Our wafer tools have a load lock whose door closes the wafer slot to the process chamber. We need an air-driven slit valve actuator assembly to work that door, 400 a year.

1. Door rollers: it carries two, each on a 12.7 mm shank needing a seat 12 mm long. The seats' inner faces are 157 mm apart; the rollers run inboard of them. With the door open, the roller centres are 15 mm above the floor and 37 mm doorward of the mounting screws' line, within 3 mm.
2. Travel: raise both rollers together by at least 25 mm. The cams accept a straight path or an arc of 50 to 70 mm radius.
3. Force: at least 150 N at each roller along its path when shut, at 5.5 bar. The cams then hold the door without air; its own springs open it.
4. Trim: shut roller height adjustable by 1 mm up and down.
5. Air: 5.5 to 6.5 bar through two 3.2 x 1.6 mm tubes. Opening and closing times are set separately, from 0.4 to 1.5 s.
6. Mounting: the floor is 12 mm thick, with a 76 x 100 mm opening (corners R8) centred 3.5 mm doorward of the screw line. Its upper face has two M6 threads 123 mm apart, and two pockets for 7 mm locators, 127 mm apart and 36.5 mm behind the screw line.
7. Room: 200 mm wide and 60 mm high inside the chamber; 170 mm deep below the floor's upper face.
8. Environment: 0.01 mbar inside, room air below, 10 to 60 °C. Helium leak-tight, with no metal rubbing in the vacuum.
9. Signals: one at each end of travel, 24 V, 20 mA, on a four-way latching plug at 2.5 mm pitch.
10. Service: air drive, speed setting and sensors reached from below without venting.
11. Duty: two cycles a minute, round the clock.
12. Mass: 2.5 kg at most.
13. Cost: a mid-priced unit. Leak-tightness comes before price.

**Design reasoning**

**What the door asks for**

Two rollers, 157 mm apart between seats, must rise together by 25 mm and push with 150 N each. I put them on arms of 55.5 mm radius, on a shaft 25.5 mm above the floor. Swinging from 11° below level to 18° above lifts them 55.5 x (sin 11° + sin 18.2°) = 27.9 mm. The shaft then needs 2 x 150 N x 55.5 mm = 16.7 N m when shut.

The unit stands on the vacuum side of the floor, so room air tries to lift it off. Over the seal's area that is about 9,370 mm² x 0.101 MPa = 950 N, or 475 N on each mounting screw.

**Turn through the wall, don't slide**

Two push rods straight up to the rollers would be simpler to picture. They would stand 157 mm apart, though, and the opening is 100 mm wide, so they would need a guided bridge inside the chamber. Each rod would also carry its air-side surface into the vacuum at every stroke. A turning shaft keeps the same surface under its seal and ties both rollers together.

**A cup full of room air**

The housing is an upturned cup. Its pocket opens downward to the room and holds the crank; the shaft leaves through both side walls into the vacuum. The 3.2 mm closed end carries one atmosphere over 45.5 x 64 mm. As a clamped plate that is 0.44 x 0.1 x 45.5² / 3.2² = 9 MPa, little against the 275 MPa or so at which 6061-T6 yields.

Below the flange, a 2.65 mm FKM ring sits in a groove 2.06 mm deep, a squeeze of 22%. The mounting screws are outside it, so they need no seals.

Each shaft seal is a 3 mm cord in a 19.5 mm bore round the 15 mm shaft, squeezed about 24%. Room air presses it outward against the spigot of a screwed cap. The dry PTFE-lined bushes sit inboard of the seals, and the cap bore clears the shaft by 0.27 mm, so no metal rubs in vacuum. Two acetal spacers locate the crank hub between the pocket walls with 0.4 mm of total end play.

**A rocking cylinder on a 47 mm crank**

A fixed cylinder would need a slotted crank. Over this swing the pin's chord is 23.7 mm and it wanders 1.5 mm sideways, so the slot would slide under full thrust and load the rod sideways. I let the cylinder rock on trunnions instead; it moves by about 7°.

With 137.6 mm from shaft to cylinder pivot, a 20 mm stroke turns the shaft 29°. The next standard stroke down, 15 mm, gives 23° and lifts the rollers only 22 mm.

The lever from shaft to rod line grows from 29.9 mm open to 45.5 mm shut, so the force is greatest where the door seals. A 32 mm bore gives 804 mm² x 0.55 MPa = 442 N, hence 20.1 N m shut, or 181 N at each roller. A 25 mm bore would give 270 N and only 111 N a roller. At 6.5 bar the thrust is 523 N, the torque 24 N m and the roller force about 215 N; the pieces must carry these. Only the key is worked out here; arms, shaft, crank and brackets need strength and fatigue sums before release.

The 7075-T6 crank is keyed to the shaft. At 24 N m the key sees 3.2 kN on about 20 x 2.1 mm of hub, or 76 MPa. Shims of 0 to 2 mm under the rod's clevis trim the shut angle by about 1.3° a millimetre.

**Carrying the thrust back to the housing**

A 303 yoke is bolted to the cylinder's end face and turns in bronze bushes held by two 6061 brackets. The cylinder is turned 45° about its axis so that two of its four standard threads lie in line with the trunnions. The brackets lean toward the pivot. The rod's line of thrust then meets the housing between each bracket's foot screws, 47.5 mm apart, at both ends of travel, so the feet are pulled rather than levered off.

**Arms that come off for a seal change**

The shaft is 304, ground, with squared ends. Each arm is an open fork on a square, clamped by two M5 screws that pass through the shaft. A closed square hole would need broaching and would keep some play. The key sits off centre, so one end of the shaft twists more; at 12 N m a side the difference is 0.03°, or 0.03 mm at the rollers.

**Speed and signals**

Two bought one-way flow controls are stacked on the yoke. Air enters freely and leaves past a needle, so each needle sets one direction. Coiled hoses join them to the cylinder's ports, and both ends rock with the cylinder. Two reed switches read the magnetic piston, one at each end.

**Making 400 a year**

That volume does not repay casting tools, and porosity would be a risk in a vacuum wall. Housing, brackets, arms and crank are milled, which asks for round pocket corners and open slots; only the crank's keyway is broached. Shaft, caps, yoke, clevis, pin and spacers are turned, all but the pin and the rear spacer with milling after. Arms and caps are hard anodised. Cylinder, flow controls, switches, seals, bushes, key and screws are bought to catalogue sizes.

**Order of assembly**

1. Press the bushes into housing and crank.
2. Hold crank and rear spacer in the pocket and pass the shaft through. Drop in the key, slide the crank over it, snap on the front spacer and fit the set screws.
3. Add back-up rings, greased seals and caps, then clamp on the arms.
4. Build up the cylinder with yoke, shim, clevis, flow controls and switches, and pin it to the crank.
5. Slide the brackets and their bushes over the trunnions, screw the brackets down and pinch the bushes.
6. Fit flange ring and locators, then hoses and leads, and leak test.

**Check against the brief**

1. Rollers: met. 12.7 mm seats, 12 mm long with their 0.6 mm lead-in chamfer, 157 mm apart; open at 14.9 mm height and 37.0 mm from the screw line. Trimming moves the open position by up to 2 mm.
2. Travel: met. 27.9 mm on a 55.5 mm radius, and 27.3 mm with the thickest shims.
3. Force: to be tested. 181 N before friction leaves 17% for losses.
4. Trim: met, 1.2 mm each way.
5. Air: the tube size is met; times are to be tested.
6. Mounting: met. Screw holes 123 mm apart; 7 mm locator heads 127 mm apart, 36.5 mm behind them. The bracket feet cover 63 x 89 mm of the opening; the cylinder and brackets overhang it further down, and can be bolted on from below.
7. Room: met. 181 mm wide, 52 mm high with the arms up and full shims, 151 mm deep.
8. Environment: no rubbing metal in vacuum, met; leak-tightness, also at 10 and 60 °C, to be tested.
9. Signals: met. Switches for 24 V, 40 mA; four-way latching plug, 2.5 mm pitch.
10. Service: met. Everything below the housing unbolts from the air side.
11. Duty: life of seals, bushes and the cross-drilled shaft to be tested.
12. Mass: met, 2.08 kg.
13. Cost: not costed; prices at 400 a year are needed before release.

**Weak spots still open**

- Each shaft end has a single sliding seal, and changing it means venting and taking off an arm. The buyer must say how often that may be.
- The wall round each roller seat is 1.15 mm, and 0.55 mm at the chamfer, so the arms need a fatigue sum and a proof load.
- The clamp screws in vacuum hold by preload alone; a tightening torque and a lock fit for vacuum must be chosen.
- The switches report the piston, not the door; I have to ask whether the tool senses the door itself.
- Closing starts with only 13 N m, or 119 N a roller before friction; the door springs' force there is still to be had from the buyer.
- Trimming means unpinning the clevis.

design.py (build123d, millimetres) builds the pieces and their assembly, and ends with product, the parts list, where each made piece names the folder of its shop programs. Its other words: bodies: what moves as one, the first standing still; joins: how the copies of a body hold; joints: a tree, each at 0 in the pose drawn; after: joints that move first; holds_by: the pair that keeps a setting, or hand, or load; stops: copies that meet at the end of a range; loops: pins that close a linkage; cables: drawn only; order: each copy with the way it comes from, and how far; show: about six seconds of the product at work; stands: false if it is held, hung or bolted down; mounted: what a wall, door or bench holds; comes_out: pulls right out; along: threaded on before the wire is fixed; part_of: the larger machine; in_place: wound, tied or threaded where it sits; yearly: how many are made in a year; spec: the ratings, loads, sizes and flows of such a product; harnesses: wires and cables with their ends, holds and runs, cut to length.

FILE: design.py
from math import cos, radians, sin, sqrt, tan

from build123d import *


# Housing: origin on its closed end, under the shaft
HEIGHT, FLANGE_T, SHAFT_Z = 44.5, 19, 19
FLANGE_X, EAR_X, NOSE_X, END_Y, NOSE_Y, BEVEL = 25, -36, -67, 68, 59, 14
BODY_LEFT, BODY_RIGHT, BULGE_X, BULGE_Y = -33, 14, 21, 50
WELL_LEFT, WELL_RIGHT, WELL_Y, WELL_R, FLOOR = -29, 16.5, 32, 7.5, 3.2
BAY_LEFT, BAY_DEPTH = -50, 13
RING_X, RING_W, RING_L, RING_R, CORD = -21, 85, 109, 9, 2.65
GROOVE_W, GROOVE_DEPTH = 3.6, 2.06  # static vacuum gland: 22% of squeeze on an ISO 3601 cord
MOUNT_X, MOUNT_Y, MOUNT_SINK, PEG_X, PEG_Y = -17.5, 61.5, 8.4, 19, 63.5
PEG_TAP, FOOT_TAP, CAP_TAP = 9.5, 10, 8  # thread depths
CLEAR = {3: 3.4, 4: 4.5, 5: 5.5, 6: 6.6}  # ISO 273 clearance holes

# Shaft, seals and caps
SHAFT_D, SHAFT_END, SHAFT_CHAMFER, SQUARE, SQUARE_Y = 15, 90.5, 1.2, 12.7, 71
RUN_OUT_R = 12  # the flats run out gently, as a lead-in for the seals
PLAY, PRESS = 0.04, 0.04  # running clearance off the shafts; interference in H7 seats
VENT_D, VENT_DEPTH, VENT_MOUTH = 4, 14, 5
SEAT_D, BUSH_L, BUSH_LEAD, LEAD_ANGLE = 17, 15, 0.6, 30  # dry bushes, pressed from outside until flush with the gland's floor
GLAND_D, GLAND_Y, GLAND_W, BACKUP_T, SEAL_LEAD = 19.5, 55, 4, 1, 1.5
SEAL_BORE, SEAL_CORD = 14.5, 3  # stretched 3%, squeezed 24%, fitted with PFPE vacuum grease
KEY_W, KEY_L, KEY_SUNK, KEYWAY_TOP = 5, 25, 3, 9.8  # DIN 6885
CAP_D, CAP_T, CAP_FLAT, CAP_BORE, RECESS_D = 35.5, 2.5, 12.7, 15.5, 36
CAP_SCREW_R, CAP_SINK_D, CAP_SINK = 14, 6.4, 1
CAP_Y = END_Y - CAP_T
SPIGOT_D, SPIGOT_L = GLAND_D - 0.15, CAP_Y - GLAND_Y - BACKUP_T - GLAND_W

# Arms: origin on the shaft, in the inner face
ARM_RISE, ARM_Y, ARM_T, ARM_L, ARM_H = 11, 71.5, 19, 55.5, 15
HUB_H, HUB_L, FORK_END, SLIT_W, REAR_SLIT_W, SLIT_L = 22.7, 16, 6.35, 2.4, 1, 23.5
TIP_L, TIP_STEP, TIP_T, TIP_CHAMFER = 63, 45, 12, 4.3
ROLLER_D, ROLLER_CHAMFER = 12.7, 0.6  # seat for the 1/2 inch eccentric of the tool's door roller
NOTCH_FROM, NOTCH_TO, NOTCH_DEPTH = 40.5, 47.5, 1.5
CLAMP_YS = (4.75, 14.25)  # the clamp screws pass through the shaft

# Crank and clevis
CRANK_L, CRANK_ANGLE, CRANK_W, WEB_T, BOSS_D, EYE_D, SET_YS = 47, 64, 16, 7.6, 30, 10, (8, 16)
BOSS_L, KEY_Y = KEY_L, (KEY_L - WEB_T) / 2
SPACER_D, SPACER_BORE, SPACER_MOUTH, SPACER_CHAMFER = 22, 15.1, 14, 1.2
END_PLAY = 0.2  # the spacers hold hub and key, and so the shaft, between the pocket's walls
FRONT_SPACER_L, REAR_SPACER_L = WELL_Y - END_PLAY - WEB_T / 2, WELL_Y - END_PLAY + WEB_T / 2 - BOSS_L
SHIM_D, SHIM_T = 14, 1
CLEVIS_W, CLEVIS_EYE, CLEVIS_L = 15.875, 23, 31
SLOT_W, SLOT_DEPTH, STUD_D, STUD_L, STUD_CHAMFER, RELIEF_D, RELIEF_W = 9, 18, 8, 13, 0.9, 6.2, 2.5
PIN_D, PIN_L, PIN_CHAMFER, PIN_GROOVE_Y, PIN_GROOVE_D, PIN_GROOVE_W = 8, 22, 0.5, 8.1, 6, 0.75
CLIP_D, CLIP_T = 12, 0.7  # DIN 6799

# Cylinder, yoke and throttles: origin on the pivot, z along the cylinder, away from the rod
LEAN, STROKE, TWIST = 24.5, 20, 45
CYL_REAR, CORE_D, ROD_D = -3, 45, 16
CYL_L, ROD_OUT = 44 + STROKE, 7  # ISO 21287, bore 32
FIX_SQUARE, FIX_TAP, FIX_BOSS_D, ROD_TAP = 32.5, 12, 10, 14  # ISO 21287: four M6 in the end face, M8 in the rod
CYL_FRONT, FIX_R = CYL_REAR - CYL_L, FIX_SQUARE / sqrt(2)
ROD_END = CYL_FRONT - ROD_OUT
LUG_AT, LUG_W, LUG_REAR, LUG_FRONT = 31, 13, -17, -50
PORT_FACE, PORT_W, PORT_ZS = 33.5, 17.5, (-8, -54.5)
RAIL_FACE, RAIL_W, RAIL_LIP = 29, 13.5, 1.2
MAGNET_Z, REED_AT, SWITCH_H, TAB_T, LEAD_AT = -21, 12.5, 6.5, 2, 6
SWITCH_ZS = (MAGNET_Z + REED_AT, MAGNET_Z - STROKE - REED_AT)  # a reed over the piston's magnet at each end
YOKE_Y, YOKE_W, YOKE_CHAMFER = 37.8, 19.05, 3
YOKE_GAP, YOKE_SINK_D, YOKE_SINK = 66, 11, 6.5  # the saddle takes an ISO 21287 body across its corners
YOKE_TOP = YOKE_W / 2
TRUNNION_D, TRUNNION_END, TRUNNION_CHAMFER = 12, 47, 0.5
PIVOT_PLAY = 0.08  # the pinch screws, at 1 N m, close the bushes by 0.02
BLOCK_L, BLOCK_W, BLOCK_T, BLOCK_SCREW_Y, PORT_X = 30, 24, 15, 7.5, -9.5
PORT_DEPTH, WAY_D, SEAT_X = 5.5, 2, -11
NEEDLE_D, NEEDLE_L, DRIVE_W, DRIVE_DEPTH = 4, 43, 0.8, 1.2
NEEDLE_PITCH, NEEDLE_TURNS, TURNS_SET, THREAD_FROM = 0.5, 8, 4, 15  # turns from shut to the retainer, and as set
POINT_X = SEAT_X + TURNS_SET * NEEDLE_PITCH
NUT_D, NUT_L, FLUTES, FLUTE_DEPTH = 11, 17, 24, 0.4
GASKET_D, GASKET_T, LIP_D, LIP_PROUD, BARB_HEX, BARB_L = 8, 0.8, 6.6, 0.12, 4, 12

# Brackets: origin in the housing's frame
POST_X, POST_W, FOOT_L, FOOT_H, FOOT_PITCH, FOOT_SCREW_Y, ROOT_R = -20.5, 31, 63, 15, 47.5, 38, 1.7
FOOT_IN, FOOT_OUT, LIMB_IN, LIMB_OUT, JOG_FROM, JOG_TO, JOG_STEP, ELBOW_Z = 32, 44.5, 38.5, 47.5, 84, 106, 1, 95
EYE_TOP, EYE_END, EYE_CHAMFER, PINCH_X, PIVOT_BUSH_D, PIVOT_BUSH_L, EYE_SINK = 11, 17, 1, 12, 16, 10, 20.5
LIMB_Y = (LIMB_IN + LIMB_OUT) / 2

# The linkage, with the rod in
PIN_X = -CRANK_L * cos(radians(ARM_RISE + CRANK_ANGLE))
PIN_Z = SHAFT_Z + CRANK_L * sin(radians(ARM_RISE + CRANK_ANGLE))
REACH = CLEVIS_EYE + SHIM_T - ROD_END
PIVOT_X = PIN_X + REACH * sin(radians(LEAN))
PIVOT_Z = PIN_Z + REACH * cos(radians(LEAN))

FRONT, REAR = SIDES = (-1, 1)
MOUNTS = [(MOUNT_X, s * MOUNT_Y, HEIGHT) for s in SIDES]
PEGS = [(PEG_X, s * PEG_Y, HEIGHT) for s in SIDES]
FEET = [(POST_X + e * FOOT_PITCH / 2, s * FOOT_SCREW_Y, HEIGHT) for s in SIDES for e in SIDES]
LOW, HIGH = (Align.CENTER, Align.CENTER, Align.MIN), (Align.CENTER, Align.CENTER, Align.MAX)


def facing(side, x, y, z):
    """A place on the front or rear side, its z pointing outward."""
    return Location((x, side * y, z), (-90 * side, 0, 0))


def outline(corners):
    """A face from corners (u, v) or (u, v, radius)."""
    with BuildSketch() as sketch:
        with BuildLine():
            FilletPolyline([c[:2] for c in corners], radius=[c[2] if len(c) > 2 else 0 for c in corners], close=True)
        make_face()
    return sketch.face()


def symmetric(half):
    return outline([(x, -y, r) for x, y, r in half] + half[::-1])


def flange_outline():
    return symmetric([(NOSE_X, NOSE_Y, 1.5), (EAR_X, NOSE_Y, 5), (EAR_X, END_Y, 0.8), (FLANGE_X, END_Y, 0.8)])


def body_outline():
    return symmetric([(BODY_LEFT, END_Y, 0.8), (BODY_RIGHT, END_Y, 0.8), (BODY_RIGHT, BULGE_Y, 3.5), (BULGE_X, BULGE_Y, 3)])


def pocket_outline(left):
    return symmetric([(left, WELL_Y, WELL_R), (WELL_RIGHT, WELL_Y, WELL_R)])


def ring_outline(out=0):
    return symmetric([(RING_X + e * (RING_W / 2 + out), RING_L / 2 + out, RING_R + out) for e in SIDES])


def bracket_outline(root=ROOT_R):
    left, right, ledge = POST_X - POST_W / 2, POST_X + POST_W / 2, HEIGHT + FOOT_H
    heel, toe, top, end = POST_X - FOOT_L / 2, POST_X + FOOT_L / 2, PIVOT_Z + EYE_TOP, PIVOT_X + EYE_END
    return outline([(heel, HEIGHT), (toe, HEIGHT), (toe, ledge), (right, ledge, root), (right, ELBOW_Z, 6),
                    (end, ELBOW_Z + end - right, 3), (end, top, EYE_CHAMFER), (left + top - JOG_TO, top, 3),
                    (left, JOG_TO, 3), (left, ledge, root), (heel, ledge)])


def keyseat_outline():
    with BuildSketch() as sketch:
        with Locations((0, KEY_Y)):
            SlotOverall(KEY_L + 0.2, KEY_W, rotation=90)
    return sketch.face()


def crank_outline():
    with BuildSketch() as sketch:
        Circle(BOSS_D / 2)
        with PolarLocations(CRANK_L / 2, 1, 180 - CRANK_ANGLE):
            SlotCenterToCenter(CRANK_L, CRANK_W)
        fillet(sketch.vertices().filter_by_position(Axis.Y, 1, BOSS_D / 2), 6)
    return sketch.face()


CRANK_EYE = Vector(-CRANK_L, 0, 0).rotate(Axis.Y, CRANK_ANGLE)


def make_housing():
    with BuildPart() as housing:
        with BuildSketch(Plane.XY.offset(HEIGHT)):
            add(flange_outline())
        extrude(amount=-FLANGE_T)
        with BuildSketch(Plane.XZ):  # bevel under the nose
            with Locations((NOSE_X, HEIGHT - FLANGE_T)):
                Polygon((0, 0), (BEVEL, 0), (0, BEVEL), align=None)
        extrude(amount=END_Y, both=True, mode=Mode.SUBTRACT)
        with BuildSketch():
            add(body_outline())
        extrude(amount=HEIGHT - FLANGE_T)
        for left, depth in ((BAY_LEFT, BAY_DEPTH), (WELL_LEFT, HEIGHT - FLOOR)):  # crank pocket, open to room air
            with BuildSketch(Plane.XY.offset(HEIGHT)):
                add(pocket_outline(left))
            extrude(amount=-depth, mode=Mode.SUBTRACT)
        with BuildSketch(Plane.XY.offset(HEIGHT)):
            add(ring_outline(GROOVE_W / 2))
            add(ring_outline(-GROOVE_W / 2), mode=Mode.SUBTRACT)
        extrude(amount=-GROOVE_DEPTH, mode=Mode.SUBTRACT)
        with Locations(*MOUNTS):
            CounterSinkHole(CLEAR[6] / 2, MOUNT_SINK / 2, counter_sink_angle=90)
        with Locations(*PEGS):
            Hole(2, PEG_TAP)
        with Locations(*FEET):
            Hole(3, FOOT_TAP)
        with Locations(*[facing(s, 0, END_Y, SHAFT_Z) for s in SIDES]):
            CounterBoreHole(SEAT_D / 2, RECESS_D / 2, CAP_T, END_Y)
            Hole(GLAND_D / 2, END_Y - GLAND_Y)
            with PolarLocations(CAP_SCREW_R, 2, 90):
                Hole(1.5, CAP_T + CAP_TAP)
        for d, y, lead in ((GLAND_D, CAP_Y, SEAL_LEAD), (SEAT_D, GLAND_Y, BUSH_LEAD)):  # lead-ins for seals and bushes
            with Locations(*[facing(s, 0, y, SHAFT_Z) for s in SIDES]):
                Cone(d / 2, d / 2 + lead * tan(radians(LEAD_ANGLE)), lead, align=HIGH, mode=Mode.SUBTRACT)
    return housing.part


def make_shaft():
    with BuildPart() as shaft:
        Cylinder((SHAFT_D - PLAY) / 2, 2 * SHAFT_END, rotation=(90, 0, 0))
        chamfer(shaft.edges().filter_by(GeomType.CIRCLE), SHAFT_CHAMFER)
        for plane in (Plane.XY, Plane.ZY):  # the squares
            with BuildSketch(plane):
                with GridLocations(SQUARE - PLAY + 2 * RUN_OUT_R, 2 * SHAFT_END, 2, 2):
                    SlotCenterToCenter(2 * (SHAFT_END - SQUARE_Y), 2 * RUN_OUT_R, rotation=90)
            extrude(amount=SHAFT_D, both=True, mode=Mode.SUBTRACT)
        with BuildSketch(Plane.XY.offset(SHAFT_D / 2)):
            add(keyseat_outline())
        extrude(amount=-KEY_SUNK, mode=Mode.SUBTRACT)
        with Locations(*[(0, s * (ARM_Y + y), 0) for s in SIDES for y in CLAMP_YS]):
            Hole(CLEAR[5] / 2)
        with Locations(*[facing(s, 0, SHAFT_END, 0) for s in SIDES]):  # centres, which also vent the cross holes
            CounterSinkHole(VENT_D / 2, VENT_MOUTH / 2, VENT_DEPTH, 60)
    return shaft.part


def make_seal_cap():
    with BuildPart() as cap:
        Cylinder(CAP_D / 2, CAP_T, align=LOW)
        Cylinder(SPIGOT_D / 2, SPIGOT_L, align=HIGH)
        split(bisect_by=Plane.YZ.offset(CAP_FLAT), keep=Keep.BOTTOM)
        Hole(CAP_BORE / 2)
        with Locations((0, 0, CAP_T)):
            with PolarLocations(CAP_SCREW_R, 2, 90):
                CounterBoreHole(CLEAR[3] / 2, CAP_SINK_D / 2, CAP_SINK)
    return cap.part


def make_arm(side, slit):
    half = [(-TIP_L, ARM_H / 2 - TIP_CHAMFER), (TIP_CHAMFER - TIP_L, ARM_H / 2), (-HUB_L, ARM_H / 2), (-HUB_L, HUB_H / 2),
            (FORK_END, HUB_H / 2), (FORK_END, SQUARE / 2), (-SQUARE / 2, SQUARE / 2), (-SQUARE / 2, slit / 2), (-SLIT_L, slit / 2)]
    with BuildPart() as arm:
        with BuildSketch(Plane.XZ):
            Polygon(*[(x, -z) for x, z in half], *half[::-1], align=None)
            with Locations((-(NOTCH_FROM + NOTCH_TO) / 2, -ARM_H / 2)):
                Rectangle(NOTCH_TO - NOTCH_FROM, 2 * NOTCH_DEPTH, mode=Mode.SUBTRACT)
        extrude(amount=ARM_T, dir=(0, side, 0))
        with Locations(facing(side, -ARM_L, ARM_T, 0)):
            CounterSinkHole(ROLLER_D / 2, ROLLER_D / 2 + ROLLER_CHAMFER, counter_sink_angle=90)
        with Locations((-TIP_L, 0, 0)):  # room for the roller, on the inner side
            Box(2 * (TIP_L - TIP_STEP), 2 * (ARM_T - TIP_T), HUB_H, mode=Mode.SUBTRACT)
        with Locations(*[(0, side * y, 0) for y in CLAMP_YS]):
            Hole(2.5)
            Cylinder(CLEAR[5] / 2, HUB_H, align=HIGH, mode=Mode.SUBTRACT)
    return arm.part


def make_front_arm():
    return make_arm(FRONT, SLIT_W)


def make_rear_arm():
    return make_arm(REAR, REAR_SLIT_W)


def make_bracket(side):
    top = PIVOT_Z + EYE_TOP
    jog = [(FOOT_IN, HEIGHT), (FOOT_OUT, HEIGHT), (FOOT_OUT, JOG_FROM), (FOOT_OUT + JOG_STEP, JOG_FROM + JOG_STEP),
           (LIMB_OUT, JOG_TO), (LIMB_OUT, top), (LIMB_IN, top), (LIMB_IN, JOG_TO), (FOOT_IN, JOG_FROM)]
    with BuildPart() as bracket:
        with BuildSketch(Plane.XZ):
            add(bracket_outline())
            with Locations((PIVOT_X + EYE_END, PIVOT_Z)):
                Rectangle(2 * EYE_END, SLIT_W, mode=Mode.SUBTRACT)
        extrude(amount=LIMB_OUT, dir=(0, side, 0))
        with BuildSketch(Plane.YZ):  # the limb steps out round the cylinder's lugs
            add(outline([(side * y, z) for y, z in jog]))
        extrude(amount=FOOT_L, both=True, mode=Mode.INTERSECT)
        with Locations(facing(side, PIVOT_X, LIMB_OUT, PIVOT_Z)):
            CounterSinkHole(PIVOT_BUSH_D / 2, EYE_SINK / 2, counter_sink_angle=90)
        with Locations(*FEET):
            Hole(CLEAR[6] / 2, FOOT_H)
        with Locations((PIVOT_X + PINCH_X, side * LIMB_Y, PIVOT_Z)):
            Hole(2)
            Cylinder(CLEAR[4] / 2, EYE_TOP, align=LOW, mode=Mode.SUBTRACT)
    return bracket.part


def make_front_bracket():
    return make_bracket(FRONT)


def make_rear_bracket():
    return make_bracket(REAR)


def make_crank():
    with BuildPart() as crank:
        with BuildSketch(Plane.XZ):
            add(crank_outline())
        extrude(amount=WEB_T / 2, both=True)
        with BuildSketch(Plane.XZ.offset(-WEB_T / 2)):
            Circle(BOSS_D / 2)
        extrude(amount=WEB_T - BOSS_L)
        with BuildSketch(Plane.XZ):
            Circle(SHAFT_D / 2)
            Rectangle(KEY_W, KEYWAY_TOP, align=(Align.CENTER, Align.MIN))
            with Locations((CRANK_EYE.X, CRANK_EYE.Z)):
                Circle(EYE_D / 2)
        extrude(amount=BOSS_L, both=True, mode=Mode.SUBTRACT)
        with Locations(*[(0, y, 0) for y in SET_YS]):
            Cylinder(2, BOSS_D / 2, align=LOW, mode=Mode.SUBTRACT)
    return crank.part


def make_spacer(length):
    with BuildPart() as spacer:
        Cylinder(SPACER_D / 2, length, align=LOW)
        chamfer(spacer.edges().sort_by(Axis.Z)[-1], SPACER_CHAMFER)  # clear of the pocket's corner
        Hole(SPACER_BORE / 2)
    return spacer.part


def make_front_spacer():
    with BuildPart() as spacer:
        add(make_spacer(FRONT_SPACER_L))
        with Locations((SPACER_D / 2, 0, 0)):  # it snaps onto the shaft once the crank is over its key
            Box(SPACER_D, SPACER_MOUTH, FRONT_SPACER_L, align=LOW, mode=Mode.SUBTRACT)
    return spacer.part


def make_rear_spacer():
    return make_spacer(REAR_SPACER_L)


def make_clevis():
    with BuildPart() as clevis:
        Box(CLEVIS_W, CLEVIS_W, CLEVIS_L, align=HIGH)
        Cylinder(RELIEF_D / 2, RELIEF_W, align=LOW)
        with Locations((0, 0, RELIEF_W)):
            Cylinder(STUD_D / 2, STUD_L - RELIEF_W, align=LOW)  # M8, into the piston rod
        chamfer(clevis.edges().sort_by(Axis.Z)[-1], STUD_CHAMFER)
        with Locations((0, 0, -CLEVIS_L)):
            Box(CLEVIS_W, SLOT_W, SLOT_DEPTH, align=LOW, mode=Mode.SUBTRACT)
        with Locations(facing(FRONT, 0, 0, -CLEVIS_EYE)):
            Hole(PIN_D / 2)
    return clevis.part


def make_clevis_pin():
    with BuildPart() as pin:
        Cylinder((PIN_D - PLAY) / 2, PIN_L)
        chamfer(pin.edges().filter_by(GeomType.CIRCLE), PIN_CHAMFER)
        with BuildSketch(*[Plane((0, 0, s * PIN_GROOVE_Y), z_dir=(0, 0, s)) for s in SIDES]):
            Circle(PIN_D)
            Circle(PIN_GROOVE_D / 2, mode=Mode.SUBTRACT)
        extrude(amount=PIN_GROOVE_W, mode=Mode.SUBTRACT)
    return pin.part


def make_yoke():
    with BuildPart() as yoke:
        Cylinder((TRUNNION_D - PIVOT_PLAY) / 2, 2 * TRUNNION_END, rotation=(90, 0, 0))
        chamfer(yoke.edges().filter_by(GeomType.CIRCLE), TRUNNION_CHAMFER)
        Box(YOKE_W, 2 * YOKE_Y, YOKE_W)
        chamfer(yoke.edges().filter_by(Axis.Y).group_by(Axis.Z)[-1], YOKE_CHAMFER)
        with Locations((0, 0, CYL_REAR)):
            Box(YOKE_W, YOKE_GAP, YOKE_W, align=HIGH, mode=Mode.SUBTRACT)
        with Locations(*[(0, s * FIX_R, YOKE_TOP) for s in SIDES]):
            CounterBoreHole(CLEAR[6] / 2, YOKE_SINK_D / 2, YOKE_SINK)
        with Locations(*[(0, s * BLOCK_SCREW_Y, YOKE_TOP) for s in SIDES]):
            Hole(1.5)
    return yoke.part


# Bought parts

def make_cylinder_body():
    with BuildPart() as body:
        with BuildSketch(Plane.XY.offset(CYL_FRONT)):
            Circle(CORE_D / 2)
            with PolarLocations(CORE_D / 4, 4, TWIST):
                Rectangle(CORE_D / 2 + 5, PORT_W + 2)
            with PolarLocations(PORT_FACE / 2, 1, -TWIST):
                Rectangle(PORT_FACE, PORT_W)
            with PolarLocations(RAIL_FACE / 2, 3, TWIST, 270):
                Rectangle(RAIL_FACE, RAIL_W)
            with PolarLocations(RAIL_FACE - RAIL_LIP, 3, TWIST, 270):  # T-slots for switches
                Rectangle(2 * RAIL_LIP, 3.6, mode=Mode.SUBTRACT)
                Rectangle(2.8, 5.8, align=(Align.MAX, Align.CENTER), mode=Mode.SUBTRACT)
        extrude(amount=CYL_REAR - CYL_FRONT)
        with BuildSketch(Plane.XY.offset(LUG_FRONT)):
            for turn in (0, 90):
                SlotCenterToCenter(2 * LUG_AT, LUG_W, rotation=turn)
        extrude(amount=LUG_REAR - LUG_FRONT)
        with Locations((0, 0, CYL_REAR)):
            with PolarLocations(FIX_R, 4):
                Cylinder(FIX_BOSS_D / 2, CYL_REAR - LUG_REAR, align=HIGH)
                Hole(3, FIX_TAP)
        with Locations(*[Rot(0, 0, TWIST) * facing(FRONT, 0, PORT_FACE, z) for z in PORT_ZS]):
            Hole(2.5, PORT_DEPTH)
        with Locations((0, 0, CYL_FRONT)):
            Hole(ROD_D / 2 + PLAY, 55)
    return body.part


def make_cylinder_rod():
    # Piston, magnet and end stops stay inside the bought unit
    with BuildPart() as rod:
        Cylinder(ROD_D / 2, CYL_FRONT - ROD_END + 55, align=LOW)
        chamfer(rod.edges().sort_by(Axis.Z)[0], 0.8)
        with GridLocations(0, ROD_D, 1, 2):
            Box(ROD_D, 2, 11, mode=Mode.SUBTRACT)  # spanner flats
        Hole(STUD_D / 2, ROD_TAP)
    return rod.part


def make_throttle_block():
    # Check valve, metering taper, seal and the needle's retainer stay inside the bought unit
    with BuildPart() as block:
        Box(BLOCK_L, BLOCK_W, BLOCK_T)
        with Locations(*[facing(s, PORT_X, BLOCK_W / 2, 0) for s in SIDES]):
            CounterBoreHole(WAY_D / 2, 2.5, PORT_DEPTH, BLOCK_W / 2)  # M5 air ports: free from rear to front, metered back
        with Locations(Plane.YZ.offset(BLOCK_L / 2)):
            Hole(NEEDLE_D / 2, BLOCK_L / 2 - SEAT_X)
        with GridLocations(0, 2 * BLOCK_SCREW_Y, 1, 2):
            Hole(CLEAR[3] / 2)
    return block.part


def make_needle():
    with BuildPart() as needle:
        Cylinder(NEEDLE_D / 2, NEEDLE_L, align=LOW)
        with Locations((0, 0, NEEDLE_L)):
            Box(DRIVE_W, NEEDLE_D, 2 * DRIVE_DEPTH, mode=Mode.SUBTRACT)
    return needle.part


def make_lock_nut():
    with BuildPart() as nut:
        with BuildSketch():
            Circle(NUT_D / 2)
            with PolarLocations(NUT_D / 2, FLUTES):  # straight knurl
                RegularPolygon(FLUTE_DEPTH, 4, mode=Mode.SUBTRACT)
        extrude(amount=NUT_L)
        Hole(NEEDLE_D / 2)
    return nut.part


def make_reed_switch():
    with BuildPart() as switch:
        Box(8, 8, TAB_T, align=LOW)
        Hole(CLEAR[3] / 2)
        with Locations((0, REED_AT, 0)):
            Box(8, 18, SWITCH_H, align=LOW)
    return switch.part


def make_rail_nut():
    with BuildPart() as nut:
        Box(5.5, 5.5, 1.8, align=HIGH)
        Hole(1.5)
    return nut.part


def make_plug():
    with BuildPart() as plug:
        Box(13, 6, 12, align=LOW)
        with Locations((0, 0, 12)):
            Box(14, 7, 12, align=LOW)
        with Locations((0, 4.5, 12)):  # latch, and the guard over its end
            Box(5, 2, 9, align=LOW)
        with Locations((0, 6, 23)):
            Box(10, 5, 2)
            Box(7, 2.6, 2, mode=Mode.SUBTRACT)
        with Locations((0, 0, 24)):
            with GridLocations(2.5, 0, 4, 1):
                Box(1.6, 2.4, 12, mode=Mode.SUBTRACT)
    return plug.part


def make_barb():
    with BuildPart() as barb:
        with BuildSketch():
            RegularPolygon(4, 6, major_radius=False)
        extrude(amount=BARB_HEX)
        Cone(10, 3.8, BARB_HEX, align=LOW, mode=Mode.INTERSECT)
        with BuildSketch(Plane.XZ):
            Polygon((0, -4.5), (2.5, -4.5), (2.5, BARB_HEX + 1), (0.95, BARB_HEX + 1), (0.95, 7), (1.2, 7), (0.9, 9.5), (1.2, 9.5),
                    (0.8, BARB_L), (0, BARB_L), align=None)
        revolve()
        Hole(0.6)
    return barb.part


def make_cable_tie(turn):
    """Drawn tight round two turns of a coil."""
    with BuildPart() as tie:
        with Locations((turn + 3, 0, 0)):
            Box(5.5, 5.5, 5.5)
        fillet(tie.edges(), 0.8)
        with BuildSketch():
            SlotCenterToCenter(turn, turn + 2)
            with GridLocations(turn, 0, 2, 1):
                Circle(turn / 2 + 0.05, mode=Mode.SUBTRACT)
        extrude(amount=1.4, both=True)
    return tie.part


def make_cap_screw(d, length, vented=False, knurled=False):
    head, key = {3: (5.5, 2.5), 4: (7, 3), 5: (8.5, 4), 6: (10, 5)}[d]
    with BuildPart() as screw:
        Cylinder(head / 2, d, align=LOW)
        Cylinder(d / 2, length, align=HIGH)
        rims = screw.edges().filter_by(GeomType.CIRCLE).sort_by(Axis.Z)
        chamfer([rims[0], rims[-1]], d / 10)
        with BuildSketch(Plane.XY.offset(d)):
            RegularPolygon(key / 2, 6, major_radius=False)
        extrude(amount=-0.55 * d, mode=Mode.SUBTRACT)
        if vented:
            Hole(0.5)
        if knurled:
            with BuildSketch():
                with PolarLocations(head / 2, FLUTES, 180 / FLUTES):
                    RegularPolygon(d / 25, 4)
            extrude(amount=0.7 * d, mode=Mode.SUBTRACT)
    return screw.part


def make_pan_screw(length, vented=False):
    d, head, height = 3, 5.6, 2.4
    with BuildPart() as screw:
        Cylinder(head / 2, height, align=LOW)
        fillet(screw.edges().sort_by(Axis.Z)[-1], 0.6 * height)
        Cylinder(d / 2, length, align=HIGH)
        with BuildSketch(Plane.XZ, Plane.YZ):  # cross recess
            Polygon((0, 0), (0.3 * head, height), (-0.3 * head, height), align=None)
        extrude(amount=0.4, both=True, mode=Mode.SUBTRACT)
        if vented:
            Hole(0.35)
    return screw.part


def make_set_screw():
    with BuildPart() as screw:
        Cylinder(2, 6, align=HIGH)
        chamfer(screw.edges().sort_by(Axis.Z)[0], 0.5)
        with BuildSketch():
            RegularPolygon(1, 6, major_radius=False)
        extrude(amount=-2.4, mode=Mode.SUBTRACT)
    return screw.part


def make_sleeve(bore, outside, length, edge=0):
    """A bush, gasket or washer."""
    with BuildPart() as sleeve:
        Cylinder(outside / 2, length, align=LOW)
        Hole(bore / 2)
        if edge:
            chamfer(sleeve.edges().filter_by(GeomType.CIRCLE), edge)
    return sleeve.part


def make_lock_washer(bore, outside, thickness):
    with BuildPart() as washer:
        add(make_sleeve(bore, outside, thickness))
        with Locations(Location((outside / 2, 0, thickness / 2), (30, 0, 0))):
            Box(outside / 2, 0.3, 4 * thickness, mode=Mode.SUBTRACT)
    return washer.part


def make_clip():
    with BuildPart() as clip:
        with BuildSketch():
            Circle(CLIP_D / 2)
            Circle(PIN_GROOVE_D / 2, mode=Mode.SUBTRACT)
            Rectangle(CLIP_D, 0.85 * PIN_GROOVE_D, align=(Align.MIN, Align.CENTER), mode=Mode.SUBTRACT)
        extrude(amount=CLIP_T)
    return clip.part


def make_barb_gasket():
    """The rubber lip of a bonded seal; the barb tightens onto the steel ring round it."""
    bore, crest, web = 2.5, 2.9, LIP_D / 2
    with BuildPart() as lip:
        with BuildSketch(Plane.XZ):
            Polygon((bore, GASKET_T / 2), (crest, -LIP_PROUD), (crest + 0.2, -LIP_PROUD), (web, 0), (web, GASKET_T),
                    (crest + 0.2, GASKET_T + LIP_PROUD), (crest, GASKET_T + LIP_PROUD), align=None)
        revolve()
    return lip.part


def make_key():
    with BuildPart() as key:
        with BuildSketch():
            SlotOverall(KEY_L, KEY_W)
        extrude(amount=KEY_W)
        chamfer(key.edges().filter_by(Plane.XY), 0.3)
    return key.part


def make_o_ring(bore, cord):
    with BuildPart() as ring:
        Torus((bore + cord) / 2, cord / 2)
    return ring.part


def make_flange_o_ring():
    path = ring_outline((GROOVE_W - CORD) / 2).outer_wire()  # on the outer wall, to which the room air presses it
    with BuildPart() as ring:
        with BuildSketch(Plane(path @ 0, z_dir=path % 0)):
            Circle(CORD / 2)
        sweep(path=path)
    return ring.part

# Places
ROTOR = Location((0, 0, SHAFT_Z), (0, ARM_RISE, 0))
CYLINDER = Location((PIVOT_X, 0, PIVOT_Z), (0, LEAN, 0))
KEY = ROTOR * Pos(0, KEY_Y, SHAFT_D / 2 - KEY_SUNK)
CAPS = [facing(s, 0, CAP_Y, SHAFT_Z) for s in SIDES]
BLOCKS = [CYLINDER * Pos(0, 0, YOKE_TOP + (k + 0.5) * BLOCK_T) for k in range(2)]
NEEDLES = [block * Location((POINT_X, 0, 0), (0, 90, 0)) for block in BLOCKS]
PORTS = [*[block * facing(s, PORT_X, BLOCK_W / 2, 0) for s in (REAR, FRONT) for block in BLOCKS],
         *[CYLINDER * Rot(0, 0, TWIST) * facing(FRONT, 0, PORT_FACE, z) for z in PORT_ZS]]
BARBS = [port * Pos(0, 0, GASKET_T) for port in PORTS]
SWITCHES = [CYLINDER * Rot(0, 0, TWIST) * facing(REAR, 0, RAIL_FACE, z) * Rot(0, 0, turn) for z, turn in zip(SWITCH_ZS, (0, 180))]
HOSE_D, LEAD_D = 3.2, 3.2
HOSE_TIES = [Location((38, -84, 148), (132, 0, 170)), Location((36, -95, 125), (180, 0, 170)),
             Location((1, -55, 135), (0, 200, 160)), Location((17.5, -56, 97), (0, 98, -105))]
LEAD_TIES = [Location((-6, 55.5, 136), (0, 155, 70)), Location((20, 54, 115), (0, 105, 20))]
PLUG = Location((75, 60, 90), (0, 150, 50))

if __name__ == "__main__":
    assembly = Compound(children=[
        Location() * make_housing(),  # Housing-1
        Pos(0, 0, HEIGHT - GROOVE_DEPTH + CORD / 2) * make_flange_o_ring(),  # Flange O-ring-1
        *[Pos(p) * make_cap_screw(4, 8, vented=True) for p in PEGS],  # Locating screw
        *[facing(s, 0, GLAND_Y - BUSH_L, SHAFT_Z) * make_sleeve(SHAFT_D, SEAT_D + PRESS, BUSH_L, 0.2) for s in SIDES],  # Shaft bush
        *[facing(s, 0, GLAND_Y, SHAFT_Z) * make_sleeve(SHAFT_D, GLAND_D - 0.1, BACKUP_T) for s in SIDES],  # Back-up ring
        *[facing(s, 0, CAP_Y - SPIGOT_L - GLAND_W / 2, SHAFT_Z) * make_o_ring(SEAL_BORE, SEAL_CORD) for s in SIDES],  # Shaft seal
        *[cap * make_seal_cap() for cap in CAPS],  # Seal cap
        *[cap * Pos(0, e * CAP_SCREW_R, CAP_T - CAP_SINK) * make_pan_screw(8, vented=True) for cap in CAPS for e in SIDES],  # Cap screw
        ROTOR * make_shaft(),  # Shaft-1
        Pos(0, 0, SHAFT_Z) * Rot(0, 90, 0) * facing(FRONT, 0, WEB_T / 2, 0) * make_front_spacer(),  # Front spacer-1
        ROTOR * facing(REAR, 0, BOSS_L - WEB_T / 2, 0) * make_rear_spacer(),  # Rear spacer-1
        KEY * Rot(0, 0, 90) * make_key(),  # Key-1
        ROTOR * make_crank(),  # Crank-1
        *[KEY * Pos(0, y - KEY_Y, KEY_W + 6) * make_set_screw() for y in SET_YS],  # Set screw
        facing(REAR, PIN_X, -4, PIN_Z) * make_sleeve(PIN_D, EYE_D + PRESS, 8, 0.2),  # Crank bush-1
        ROTOR * Pos(0, -ARM_Y, 0) * make_front_arm(),  # Front arm-1
        ROTOR * Pos(0, ARM_Y, 0) * make_rear_arm(),  # Rear arm-1
        *[ROTOR * Location((0, s * (ARM_Y + y), -HUB_H / 2), (180, 0, 0)) * make_cap_screw(5, 25, knurled=True) for s in SIDES for y in CLAMP_YS],  # Clamp screw
        Location() * make_front_bracket(),  # Front bracket-1
        Location() * make_rear_bracket(),  # Rear bracket-1
        *[Pos(p) * Pos(0, 0, FOOT_H) * make_lock_washer(6.1, 9.9, 1.6) for p in FEET],  # Bracket washer
        *[Pos(p) * Pos(0, 0, FOOT_H + 1.6) * make_cap_screw(6, 25, knurled=True) for p in FEET],  # Bracket screw
        *[facing(s, PIVOT_X, LIMB_Y - PIVOT_BUSH_L / 2, PIVOT_Z) * make_sleeve(TRUNNION_D, PIVOT_BUSH_D, PIVOT_BUSH_L, 0.3) for s in SIDES],  # Pivot bush
        *[Pos(PIVOT_X + PINCH_X, s * LIMB_Y, PIVOT_Z + EYE_TOP) * make_cap_screw(4, 20) for s in SIDES],  # Pinch screw
        CYLINDER * make_cylinder_body(),  # Cylinder body-1
        CYLINDER * Pos(0, 0, ROD_END) * make_cylinder_rod(),  # Cylinder rod-1
        CYLINDER * Pos(0, 0, ROD_END - SHIM_T) * make_sleeve(STUD_D + 0.1, SHIM_D, SHIM_T),  # Clevis shim-1
        CYLINDER * Pos(0, 0, ROD_END - SHIM_T) * make_clevis(),  # Clevis-1
        facing(FRONT, PIN_X, 0, PIN_Z) * make_clevis_pin(),  # Clevis pin-1
        *[facing(s, PIN_X, PIN_GROOVE_Y, PIN_Z) * make_clip() for s in SIDES],  # Pin clip
        CYLINDER * make_yoke(),  # Yoke-1
        *[CYLINDER * Pos(0, s * FIX_R, YOKE_TOP - YOKE_SINK) * make_cap_screw(6, 16) for s in SIDES],  # Yoke screw
        *[block * make_throttle_block() for block in BLOCKS],  # Throttle block
        *[BLOCKS[1] * Pos(0, s * BLOCK_SCREW_Y, BLOCK_T / 2) * make_lock_washer(3.1, 5.6, 1) for s in SIDES],  # Block washer
        *[BLOCKS[1] * Pos(0, s * BLOCK_SCREW_Y, BLOCK_T / 2 + 1) * make_cap_screw(3, 40) for s in SIDES],  # Block screw
        *[place * make_needle() for place in NEEDLES],  # Needle
        *[place * Pos(0, 0, BLOCK_L / 2 - POINT_X) * make_lock_nut() for place in NEEDLES],  # Lock nut
        *[port * make_barb_gasket() for port in PORTS],  # Barb gasket
        *[port * make_sleeve(LIP_D, GASKET_D, GASKET_T) for port in PORTS],  # Gasket ring
        *[place * make_barb() for place in BARBS],  # Barb
        *[place * make_reed_switch() for place in SWITCHES],  # Reed switch
        *[place * Pos(0, 0, -RAIL_LIP) * make_rail_nut() for place in SWITCHES],  # Rail nut
        *[place * Pos(0, 0, TAB_T) * make_pan_screw(5) for place in SWITCHES],  # Switch screw
        *[place * make_cable_tie(HOSE_D) for place in HOSE_TIES],  # Hose tie
        *[place * make_cable_tie(2 * LEAD_D) for place in LEAD_TIES],  # Lead tie
        PLUG * make_plug(),  # Plug-1
    ])


def at(place, x=0, y=0, z=0):
    return list((place * Pos(x, y, z)).position)


def way(place, x=0, y=0, z=1):
    return list(Vector(at(place, x, y, z)) - place.position)


def copies(name, count=2):
    return [f"{name}-{k + 1}" for k in range(count)]


def put(names, direction, travel, **more):
    return {"put": [names] if isinstance(names, str) else names, "from": direction, "travel": travel, **more}


def thread(male, d, pitch, start, end, place=Location()):
    return {"male": male, "d": d, "pitch": pitch, "from": at(place, z=start), "to": at(place, z=end)}


def made(folder, material, finish, **more):
    return {"folder": folder, "material": material, "finish": finish, **more}


def bought(name, material, finish, grams, **more):
    return {"bought": name, "material": material, "finish": finish, "grams": grams, **more}


ALUMINIUM, STAINLESS, OLIVE = "aluminium 6061-T6", "stainless steel", "#54461e anodised aluminium"
AIR_CYLINDER = "compact air cylinder 32 x 20, ISO 21287 mounting, double acting, bumpers, magnetic piston, switch rails, M5 ports, inside thread M8"
FLOW_CONTROL = "one-way flow control valve, in line, M5 ports, with check valve, captive needle and lock nut, 10 bar"
BONDED_SEAL = "bonded seal M5, 5 x 8 x 0.8, nitrile"
COMPOSITE = "mild steel strip with sintered bronze and PTFE lining"
UP, ACROSS, BACK, OUT = [0, 0, 1], [0, 1, 0], way(CYLINDER), way(CYLINDER, z=-1)
ENDS = [(1, "Front", [0, FRONT, 0]), (2, "Rear", [0, REAR, 0])]
CORES = {"open": [("OPEN 24V", 1, "brown"), ("OPEN", 2, "blue")], "shut": [("SHUT 24V", 3, "brown"), ("SHUT", 4, "blue")]}
SHUT, WIDE_OPEN = -360 * TURNS_SET, 360 * (NEEDLE_TURNS - TURNS_SET)
SLACK = 180 - SHUT


def tied(name, places, numbers, apart):
    """Holds where a coil passes through its ties: "a" on the first turn, "b" on the second."""
    return {f"{turn}{k}": {"by": f"{name}-{k}", "at": at(places[k - 1], x=e * apart / 2), "along": way(places[k - 1])}
            for k in numbers for turn, e in zip("ab", SIDES)}


def hose(name, throttle, port, ties, route):
    ends = {end: {"on": f"Barb-{k}", "by": "fitting", "at": at(BARBS[k - 1], z=BARB_L), "out": way(BARBS[k - 1])}
            for end, k in (("throttle", throttle), ("port", port))}
    return {"name": name, "ends": ends, "holds": tied("Hose tie", HOSE_TIES, ties, HOSE_D), "runs": [["throttle", *route, "port"]],
            "cables": [{"kind": "clear PU hose 3.2x1.6", "d": HOSE_D, "from": "throttle", "to": "port"}]}


product = {
    "name": "Slit valve actuator",
    "yearly": 400,
    "part_of": "vacuum load lock of a wafer processing tool",
    "stands": False,
    "mounted": ["Housing-1"],
    "pieces": {
        "Housing": made("housing", ALUMINIUM, "aluminium"),
        "Shaft": made("shaft", "stainless steel 304", STAINLESS),
        "Seal cap": made("seal_cap", ALUMINIUM, OLIVE),
        "Front arm": made("front_arm", ALUMINIUM, OLIVE, inside="aluminium"),
        "Rear arm": made("rear_arm", ALUMINIUM, "#8a8752 anodised aluminium"),
        "Front bracket": made("front_bracket", ALUMINIUM, "aluminium"),
        "Rear bracket": made("rear_bracket", ALUMINIUM, "aluminium"),
        "Crank": made("crank", "aluminium 7075-T6", "aluminium"),
        "Front spacer": made("front_spacer", "acetal (POM)", "white plastic"),
        "Rear spacer": made("rear_spacer", "acetal (POM)", "white plastic"),
        "Clevis": made("clevis", "stainless steel 303", STAINLESS),
        "Clevis pin": made("clevis_pin", "stainless steel 303", STAINLESS),
        "Yoke": made("yoke", "stainless steel 303", STAINLESS),
        "Throttle block": bought(FLOW_CONTROL, "aluminium", "#b5ae9c anodised aluminium", 28, threads=[
            thread(False, NEEDLE_D, NEEDLE_PITCH, BLOCK_L / 2, SEAT_X + THREAD_FROM, Rot(0, 90, 0)),
            *[thread(False, 5, 0.8, 0, -PORT_DEPTH, facing(s, PORT_X, BLOCK_W / 2, 0)) for s in SIDES]]),
        "Needle": bought(FLOW_CONTROL, "brass", "nickel", 4.5, threads=[thread(True, NEEDLE_D, NEEDLE_PITCH, THREAD_FROM, NEEDLE_L)]),
        "Lock nut": bought(FLOW_CONTROL, "brass", "nickel", 11, threads=[thread(False, NEEDLE_D, NEEDLE_PITCH, 0, NUT_L)]),
        "Cylinder body": bought(AIR_CYLINDER, "aluminium", "#85847a anodised aluminium", 290, threads=[
            *[thread(False, 5, 0.8, 0, -PORT_DEPTH, CYLINDER.inverse() * port) for port in PORTS[4:]],
            *[thread(False, 6, 1, CYL_REAR, CYL_REAR - FIX_TAP, place) for place in PolarLocations(FIX_R, 4)]]),
        "Cylinder rod": bought(AIR_CYLINDER, "steel C45", "blackened steel", 90, threads=[thread(False, STUD_D, 1.25, 0, ROD_TAP)]),
        "Reed switch": bought("reed switch for a cylinder rail, 24 V 40 mA, with two-core lead", "PBT-GF30", "black plastic", 4),
        "Plug": bought("latching plug, 4 ways at 2.5 mm, crimp contacts 3 A", "PA6", "black plastic", 2),
        "Barb": bought("hose barb fitting M5, for 1/8 x 1/16 inch tube, straight, brass", "brass", "brass", 2.6, threads=[thread(True, 5, 0.8, 0, -4.5)]),
        "Barb gasket": bought(BONDED_SEAL, "rubber NBR", "black rubber", 0.02),
        "Gasket ring": bought(BONDED_SEAL, "zinc steel", "blackened steel", 0.1),
        "Flange O-ring": bought("O-ring ISO 3601, 118 x 2.65, FKM", "rubber FKM", "#6b4423 rubber", 3.9),
        "Shaft seal": {"bought": f"ORING {SEAL_BORE}x{SEAL_CORD}", "material": "rubber FKM", "finish": "#6b4423 rubber"},
        "Back-up ring": bought("back-up ring, uncut, 15 x 19.4 x 1, PTFE", "PTFE", "white plastic", 0.3),
        "Shaft bush": bought("wrapped composite bush 15 x 17 x 15", COMPOSITE, "tin-plated steel", 5.7),
        "Pivot bush": bought("sintered bronze bush 12 x 16 x 10", "sintered bronze SINT-A50, oil-soaked", "bronze", 5.8),
        "Crank bush": bought("wrapped composite bush 8 x 10 x 8", COMPOSITE, "tin-plated steel", 1.7),
        "Key": bought("parallel key DIN6885 A 5 x 5 x 25, steel C45", "steel C45", "steel", 4.7),
        "Clevis shim": bought("shim ring 8 x 14 x 1, steel, DIN 988", "steel strip, cold rolled", "steel", 0.8),
        "Locating screw": bought("vented socket cap screw M4 x 8, A2", STAINLESS, STAINLESS, 1.8, threads=[thread(True, 4, 0.7, 0, -8)]),
        "Cap screw": bought("vented pan head screw M3 x 8, cross recess, A2", STAINLESS, STAINLESS, 0.8, threads=[thread(True, 3, 0.5, 0, -8)]),
        "Rail nut": bought("square nut DIN 562 M3", STAINLESS, STAINLESS, 0.3, threads=[thread(False, 3, 0.5, 0, -1.8)]),
        "Bracket washer": bought("spring lock washer M6, DIN 7980, square section, 6.1 x 9.9 x 1.6", STAINLESS, STAINLESS, 0.5),
        "Block washer": bought("spring lock washer M3, DIN 7980, square section, 3.1 x 5.6 x 1", STAINLESS, STAINLESS, 0.1),
        "Hose tie": bought("cable tie 2.8 x 100, nylon, black", "pa66", "black plastic", 0.3, flexible=True),
        "Lead tie": bought("cable tie 2.8 x 100, nylon, blue", "pa66", "#1838e0 plastic", 0.3, flexible=True),
        **{name: {"bought": size, "finish": STAINLESS} for name, size in {
            "Bracket screw": "ISO4762 M6x25", "Clamp screw": "ISO4762 M5x25", "Pinch screw": "ISO4762 M4x20",
            "Yoke screw": "ISO4762 M6x16", "Block screw": "ISO4762 M3x40", "Switch screw": "ISO7045 M3x5",
            "Set screw": "ISO4026 M4x6", "Pin clip": "DIN6799 6"}.items()},
    },
    "bodies": {
        # Ties and plug hang on hoses and leads; hose ties go with the cylinder, lead ties and plug with the frame
        "frame": ["Housing-1"],
        "rotor": ["Shaft-1", "Key-1", "Crank-1", "Crank bush-1", "Front spacer-1", "Rear spacer-1", "Front arm-1", "Rear arm-1",
                  *copies("Set screw"), *copies("Clamp screw", 4)],
        "cylinder": ["Cylinder body-1", "Yoke-1", *copies("Yoke screw"), *copies("Throttle block"),
                     *copies("Block washer"), *copies("Block screw"), *copies("Barb gasket", 6), *copies("Gasket ring", 6), *copies("Barb", 6),
                     *copies("Reed switch"), *copies("Rail nut"), *copies("Switch screw"), *copies("Hose tie", 4)],
        "rod": ["Cylinder rod-1", "Clevis shim-1", "Clevis-1", "Clevis pin-1", *copies("Pin clip")],
        **{f"needle {k}": [f"Needle-{k}"] for k in (1, 2)},
        **{f"nut {k}": [f"Lock nut-{k}"] for k in (1, 2)},
    },
    "joins": [
        ["Crank bush-1", "Crank-1", "press"],
        ["Flange O-ring-1", "Housing-1", "rests"],
        *[[f"Shaft bush-{k}", "Housing-1", "press"] for k in (1, 2)],
        ["Front spacer-1", "Shaft-1", "snap"],
        *[[f"{end} bracket-1", f"Pivot bush-{k}", "clamp"] for k, end, _ in ENDS],
        *[[f"{end} arm-1", "Shaft-1", "clamp"] for _, end, _ in ENDS],
        ["Clevis-1", "Cylinder rod-1", "glue"],
        *[[screw, "Crank-1", "glue"] for screw in copies("Set screw")],
        *[[screw, "Cylinder body-1", "glue"] for screw in copies("Yoke screw")],
        *[[f"Pinch screw-{k}", f"{end} bracket-1", "glue"] for k, end, _ in ENDS],
    ],
    "joints": [
        {"name": "swing", "type": "hinge", "on": "frame", "moves": "rotor", "at": at(ROTOR), "axis": [0, -1, 0]},
        {"name": "rock", "type": "hinge", "on": "frame", "moves": "cylinder", "at": at(CYLINDER), "axis": ACROSS},
        {"name": "stroke", "type": "slide", "on": "cylinder", "moves": "rod", "at": at(CYLINDER, z=CYL_FRONT), "axis": OUT,
         "range": [0, STROKE], "holds_by": "load"},
        # Each needle meters the exhaust of its line: the first sets the opening speed, the second the closing speed
        *[{"name": f"throttle {k}", "type": "screw", "on": "cylinder", "moves": f"needle {k}", "at": at(place), "axis": way(place),
           "pitch": NEEDLE_PITCH, "range": [SHUT, WIDE_OPEN], "after": {f"lock {k}": SLACK},
           "holds_by": [f"Lock nut-{k}", f"Throttle block-{k}"]} for k, place in enumerate(NEEDLES, 1)],
        *[{"name": f"lock {k}", "type": "screw", "on": f"needle {k}", "moves": f"nut {k}", "at": at(place), "axis": way(place),
           "pitch": NEEDLE_PITCH, "range": [0, 40 * 360], "comes_out": True} for k, place in enumerate(NEEDLES, 1)],
    ],
    "loops": [{"between": ["rod", "rotor"], "at": [PIN_X, 0, PIN_Z], "axis": ACROSS}],
    "stops": [{"joint": f"{joint} {k}", "at": end, "between": [f"{piece}-{k}", f"Throttle block-{k}"]}
              for joint, end, piece in (("throttle", SHUT, "Needle"), ("lock", 0, "Lock nut")) for k in (1, 2)],
    "order": [
        {"put": ["Housing-1"]},
        *[put(f"Shaft bush-{k}", out, 30) for k, _, out in ENDS],
        {"group": "crank", "steps": [{"put": ["Crank-1"]}, put("Crank bush-1", ACROSS, 12)]},
        put("@crank", UP, 50),
        put("Rear spacer-1", UP, 50),
        put("Shaft-1", ACROSS, 165),
        put("Key-1", way(ROTOR), 40, aside={name: [0, -BOSS_L - 0.1, 0] for name in ("Crank-1", "Crank bush-1")}),
        {"put": ["Front spacer-1"], "path": [[0, 0, 35], [40, 0, 0]]},
        put(copies("Set screw"), way(ROTOR), 20),
        *[step for k, end, out in ENDS for step in (
            put(f"Back-up ring-{k}", out, 40),
            put(f"Shaft seal-{k}", out, 40),
            put(f"Seal cap-{k}", out, 35),
            put([f"Cap screw-{2 * k - 1}", f"Cap screw-{2 * k}"], out, 35),
            put(f"{end} arm-1", out, 25))],
        put(copies("Clamp screw", 4), way(ROTOR, z=-1), 30),
        {"group": "cylinder", "steps": [
            {"put": ["Yoke-1"]},
            put(["Cylinder body-1", "Cylinder rod-1"], OUT, 25),
            put(copies("Yoke screw"), BACK, 25),
            put("Clevis shim-1", OUT, 15),
            put("Clevis-1", OUT, 15),
            *[put([f"Throttle block-{k}", f"Needle-{k}", f"Lock nut-{k}"], BACK, 10) for k in (1, 2)],
            put(copies("Block washer"), BACK, 10),
            put(copies("Block screw"), BACK, 45),
            *[put(names, way(port), 10) for k, port in enumerate(PORTS, 1) for names in ([f"Barb gasket-{k}", f"Gasket ring-{k}"], f"Barb-{k}")],
            put(copies("Rail nut"), OUT, 70),
            put(copies("Reed switch"), way(SWITCHES[0]), 15),
            put(copies("Switch screw"), way(SWITCHES[0]), 15)]},
        put("@cylinder", BACK, 40),
        put("Clevis pin-1", ACROSS, 25),
        put(copies("Pin clip"), [-1, 0, 0], 20),
        *[step for k, end, out in ENDS for step in (put(f"{end} bracket-1", out, 40), put(f"Pivot bush-{k}", out, 15))],
        *[{"put": [f"{name}-{2 * k - 1}", f"{name}-{2 * k}"], "path": [[0, 0, 26], Vector(out) * 60]}
          for k, _, out in ENDS for name in ("Bracket washer", "Bracket screw")],
        put(copies("Pinch screw"), UP, 25),
        put("Flange O-ring-1", UP, 170),
        put(copies("Locating screw"), UP, 15),
        {"put": [*copies("Hose tie", 4), *copies("Lead tie")], "in_place": "tied"},
        put("Plug-1", way(PLUG), 20),
    ],
    "harnesses": [
        hose("Opening hose", 4, 6, (1, 2), [73, [36, -52, 178], "a1", 27, "a2", 115, [43, -76, 104], [46, -56, 126], [43, -68, 151], "b1", 27, "b2",
                                            88, [37, -86, 102], [42, -55, 88]]),
        hose("Closing hose", 3, 5, (3, 4), [64, [24, -44, 170], [11, -54, 158], "a3", 55, [-5, -54, 113], "a4", 98, [38, -54, 114], [19, -58, 147], "b3",
                                            47, [2, -58, 113], "b4", 74, [42, -57, 99], [57, -50, 118]]),
        {"name": "Switch leads",
         "ends": {**{name: {"on": f"Reed switch-{k}", "by": "lead", "at": at(SWITCHES[k - 1], 0, LEAD_AT, SWITCH_H), "out": way(SWITCHES[k - 1])}
                     for k, name in ((1, "open"), (2, "shut"))},
                  "jackets": {"by": "strip", "at": [67, 60, 99], "along": [1, 0, -0.6]},
                  "plug": {"on": "Plug-1", "drawn": "Plug-1", "by": "JST SM 4", "at": at(PLUG), "out": way(PLUG, z=-1), "row": way(PLUG, 1, 0, 0)}},
         "holds": {**tied("Lead tie", LEAD_TIES, (1, 2), 2 * LEAD_D),
                   "tape": {"by": "tape", "on": "Rear bracket-1", "at": [5.5, 51.5, 124], "along": [1, 0, -0.7]},
                   "m1": {"at": [48, 55, 151], "along": [-0.6, 0, 1]}, "m2": {"at": [26, 56, 168], "along": [-1, 0, 0.4]}},  # the marker sleeve's ends
         "runs": [["open", 44, "a1"], ["shut", 65, [-30, 42, 135], "a1"],
                  ["a1", 16.6, "tape", 16.8, "a2", 60, [53, 53, 133], "m1"], {"via": ["m1", 28.5, "m2"], "cover": "white sleeve"},
                  ["m2", 65, [10, 56, 171], [-7, 56, 156], "b1", 37, "b2"],
                  {"via": ["b2", 49.5, "jackets"], "cover": "white shrink"}, ["jackets", 12.3, "plug"]],
         "cables": [{"kind": "2x0.2 grey flex cable", "d": LEAD_D, "from": name, "to": "jackets",
                     "cores": [[net, str(k), str(pin), colour, 0.02] for k, (net, pin, colour) in enumerate(cores, 1)]}
                    for name, cores in CORES.items()],
         "wires": [[net, f"jackets.{pin}", f"plug.{pin}", f"AWG24 {colour}", 0.02] for cores in CORES.values() for net, pin, colour in cores]},
    ],
    "spec": {
        "mates": [["Housing-1", f"holes {2 * MOUNT_Y:g}"], *[[f"{end} arm-1", f"roller seat {ROLLER_D}"] for _, end, _ in ENDS],
                  *[[barb, "barb for PU hose 3.2x1.6"] for barb in copies("Barb")], ["Plug-1", "JST SM 4"]],
        "vacuum": ["Housing-1", "Shaft-1", "Front arm-1", "Rear arm-1", "Flange O-ring-1", *copies("Seal cap"), *copies("Shaft seal"),
                   *copies("Cap screw", 4), *copies("Clamp screw", 4), *copies("Locating screw")],
        "mbar": 0.01, "bar": 6.5, "wafer": 150, "range_c": [10, 60], "volts": 24, "size": [None, None, 195], "grams": 2080,
        # The work is the closing stroke: 440 N at 5.5 bar give 13 N m at its start and 20 N m at its end, before friction.
        # Opening, the rod side gives 330 N, 9.9 N m or more, against seal drag alone: the door is not linked and opens by its own springs.
        # Shut, the rollers stand square to the door's cams, which lock it without air. The loads are those at 6.5 bar.
        "work": [{"drive": "stroke", "by": "fluid", "out": "swing", "travel": 29, "newtons": 11000, "rated": 440}],
        "loads": [{"joint": "swing", "newton_metres": 24}, *[{"in": block, "bar": 6.5} for block in copies("Throttle block")],
                  *[{"on": f"{end} arm-1", "newtons": 215, "way": way(ROTOR), "at": at(ROTOR, -ARM_L, out[1] * (ARM_Y + ARM_T - TIP_T / 2))}
                    for _, end, out in ENDS]],
        "flows": [{"of": "air", "bar": 6.5, "in": at(BARBS[k - 1], z=BARB_L - 1), "out": at(BARBS[k + 1], z=BARB_L - 1),
                   "open": {f"throttle {k}": WIDE_OPEN}, "shut": {f"lock {k}": SLACK, f"throttle {k}": SHUT}} for k in (1, 2)],
    },
    "show": [{"move": {"stroke": to}, "seconds": 1} for to in 3 * (STROKE, 0)],
}
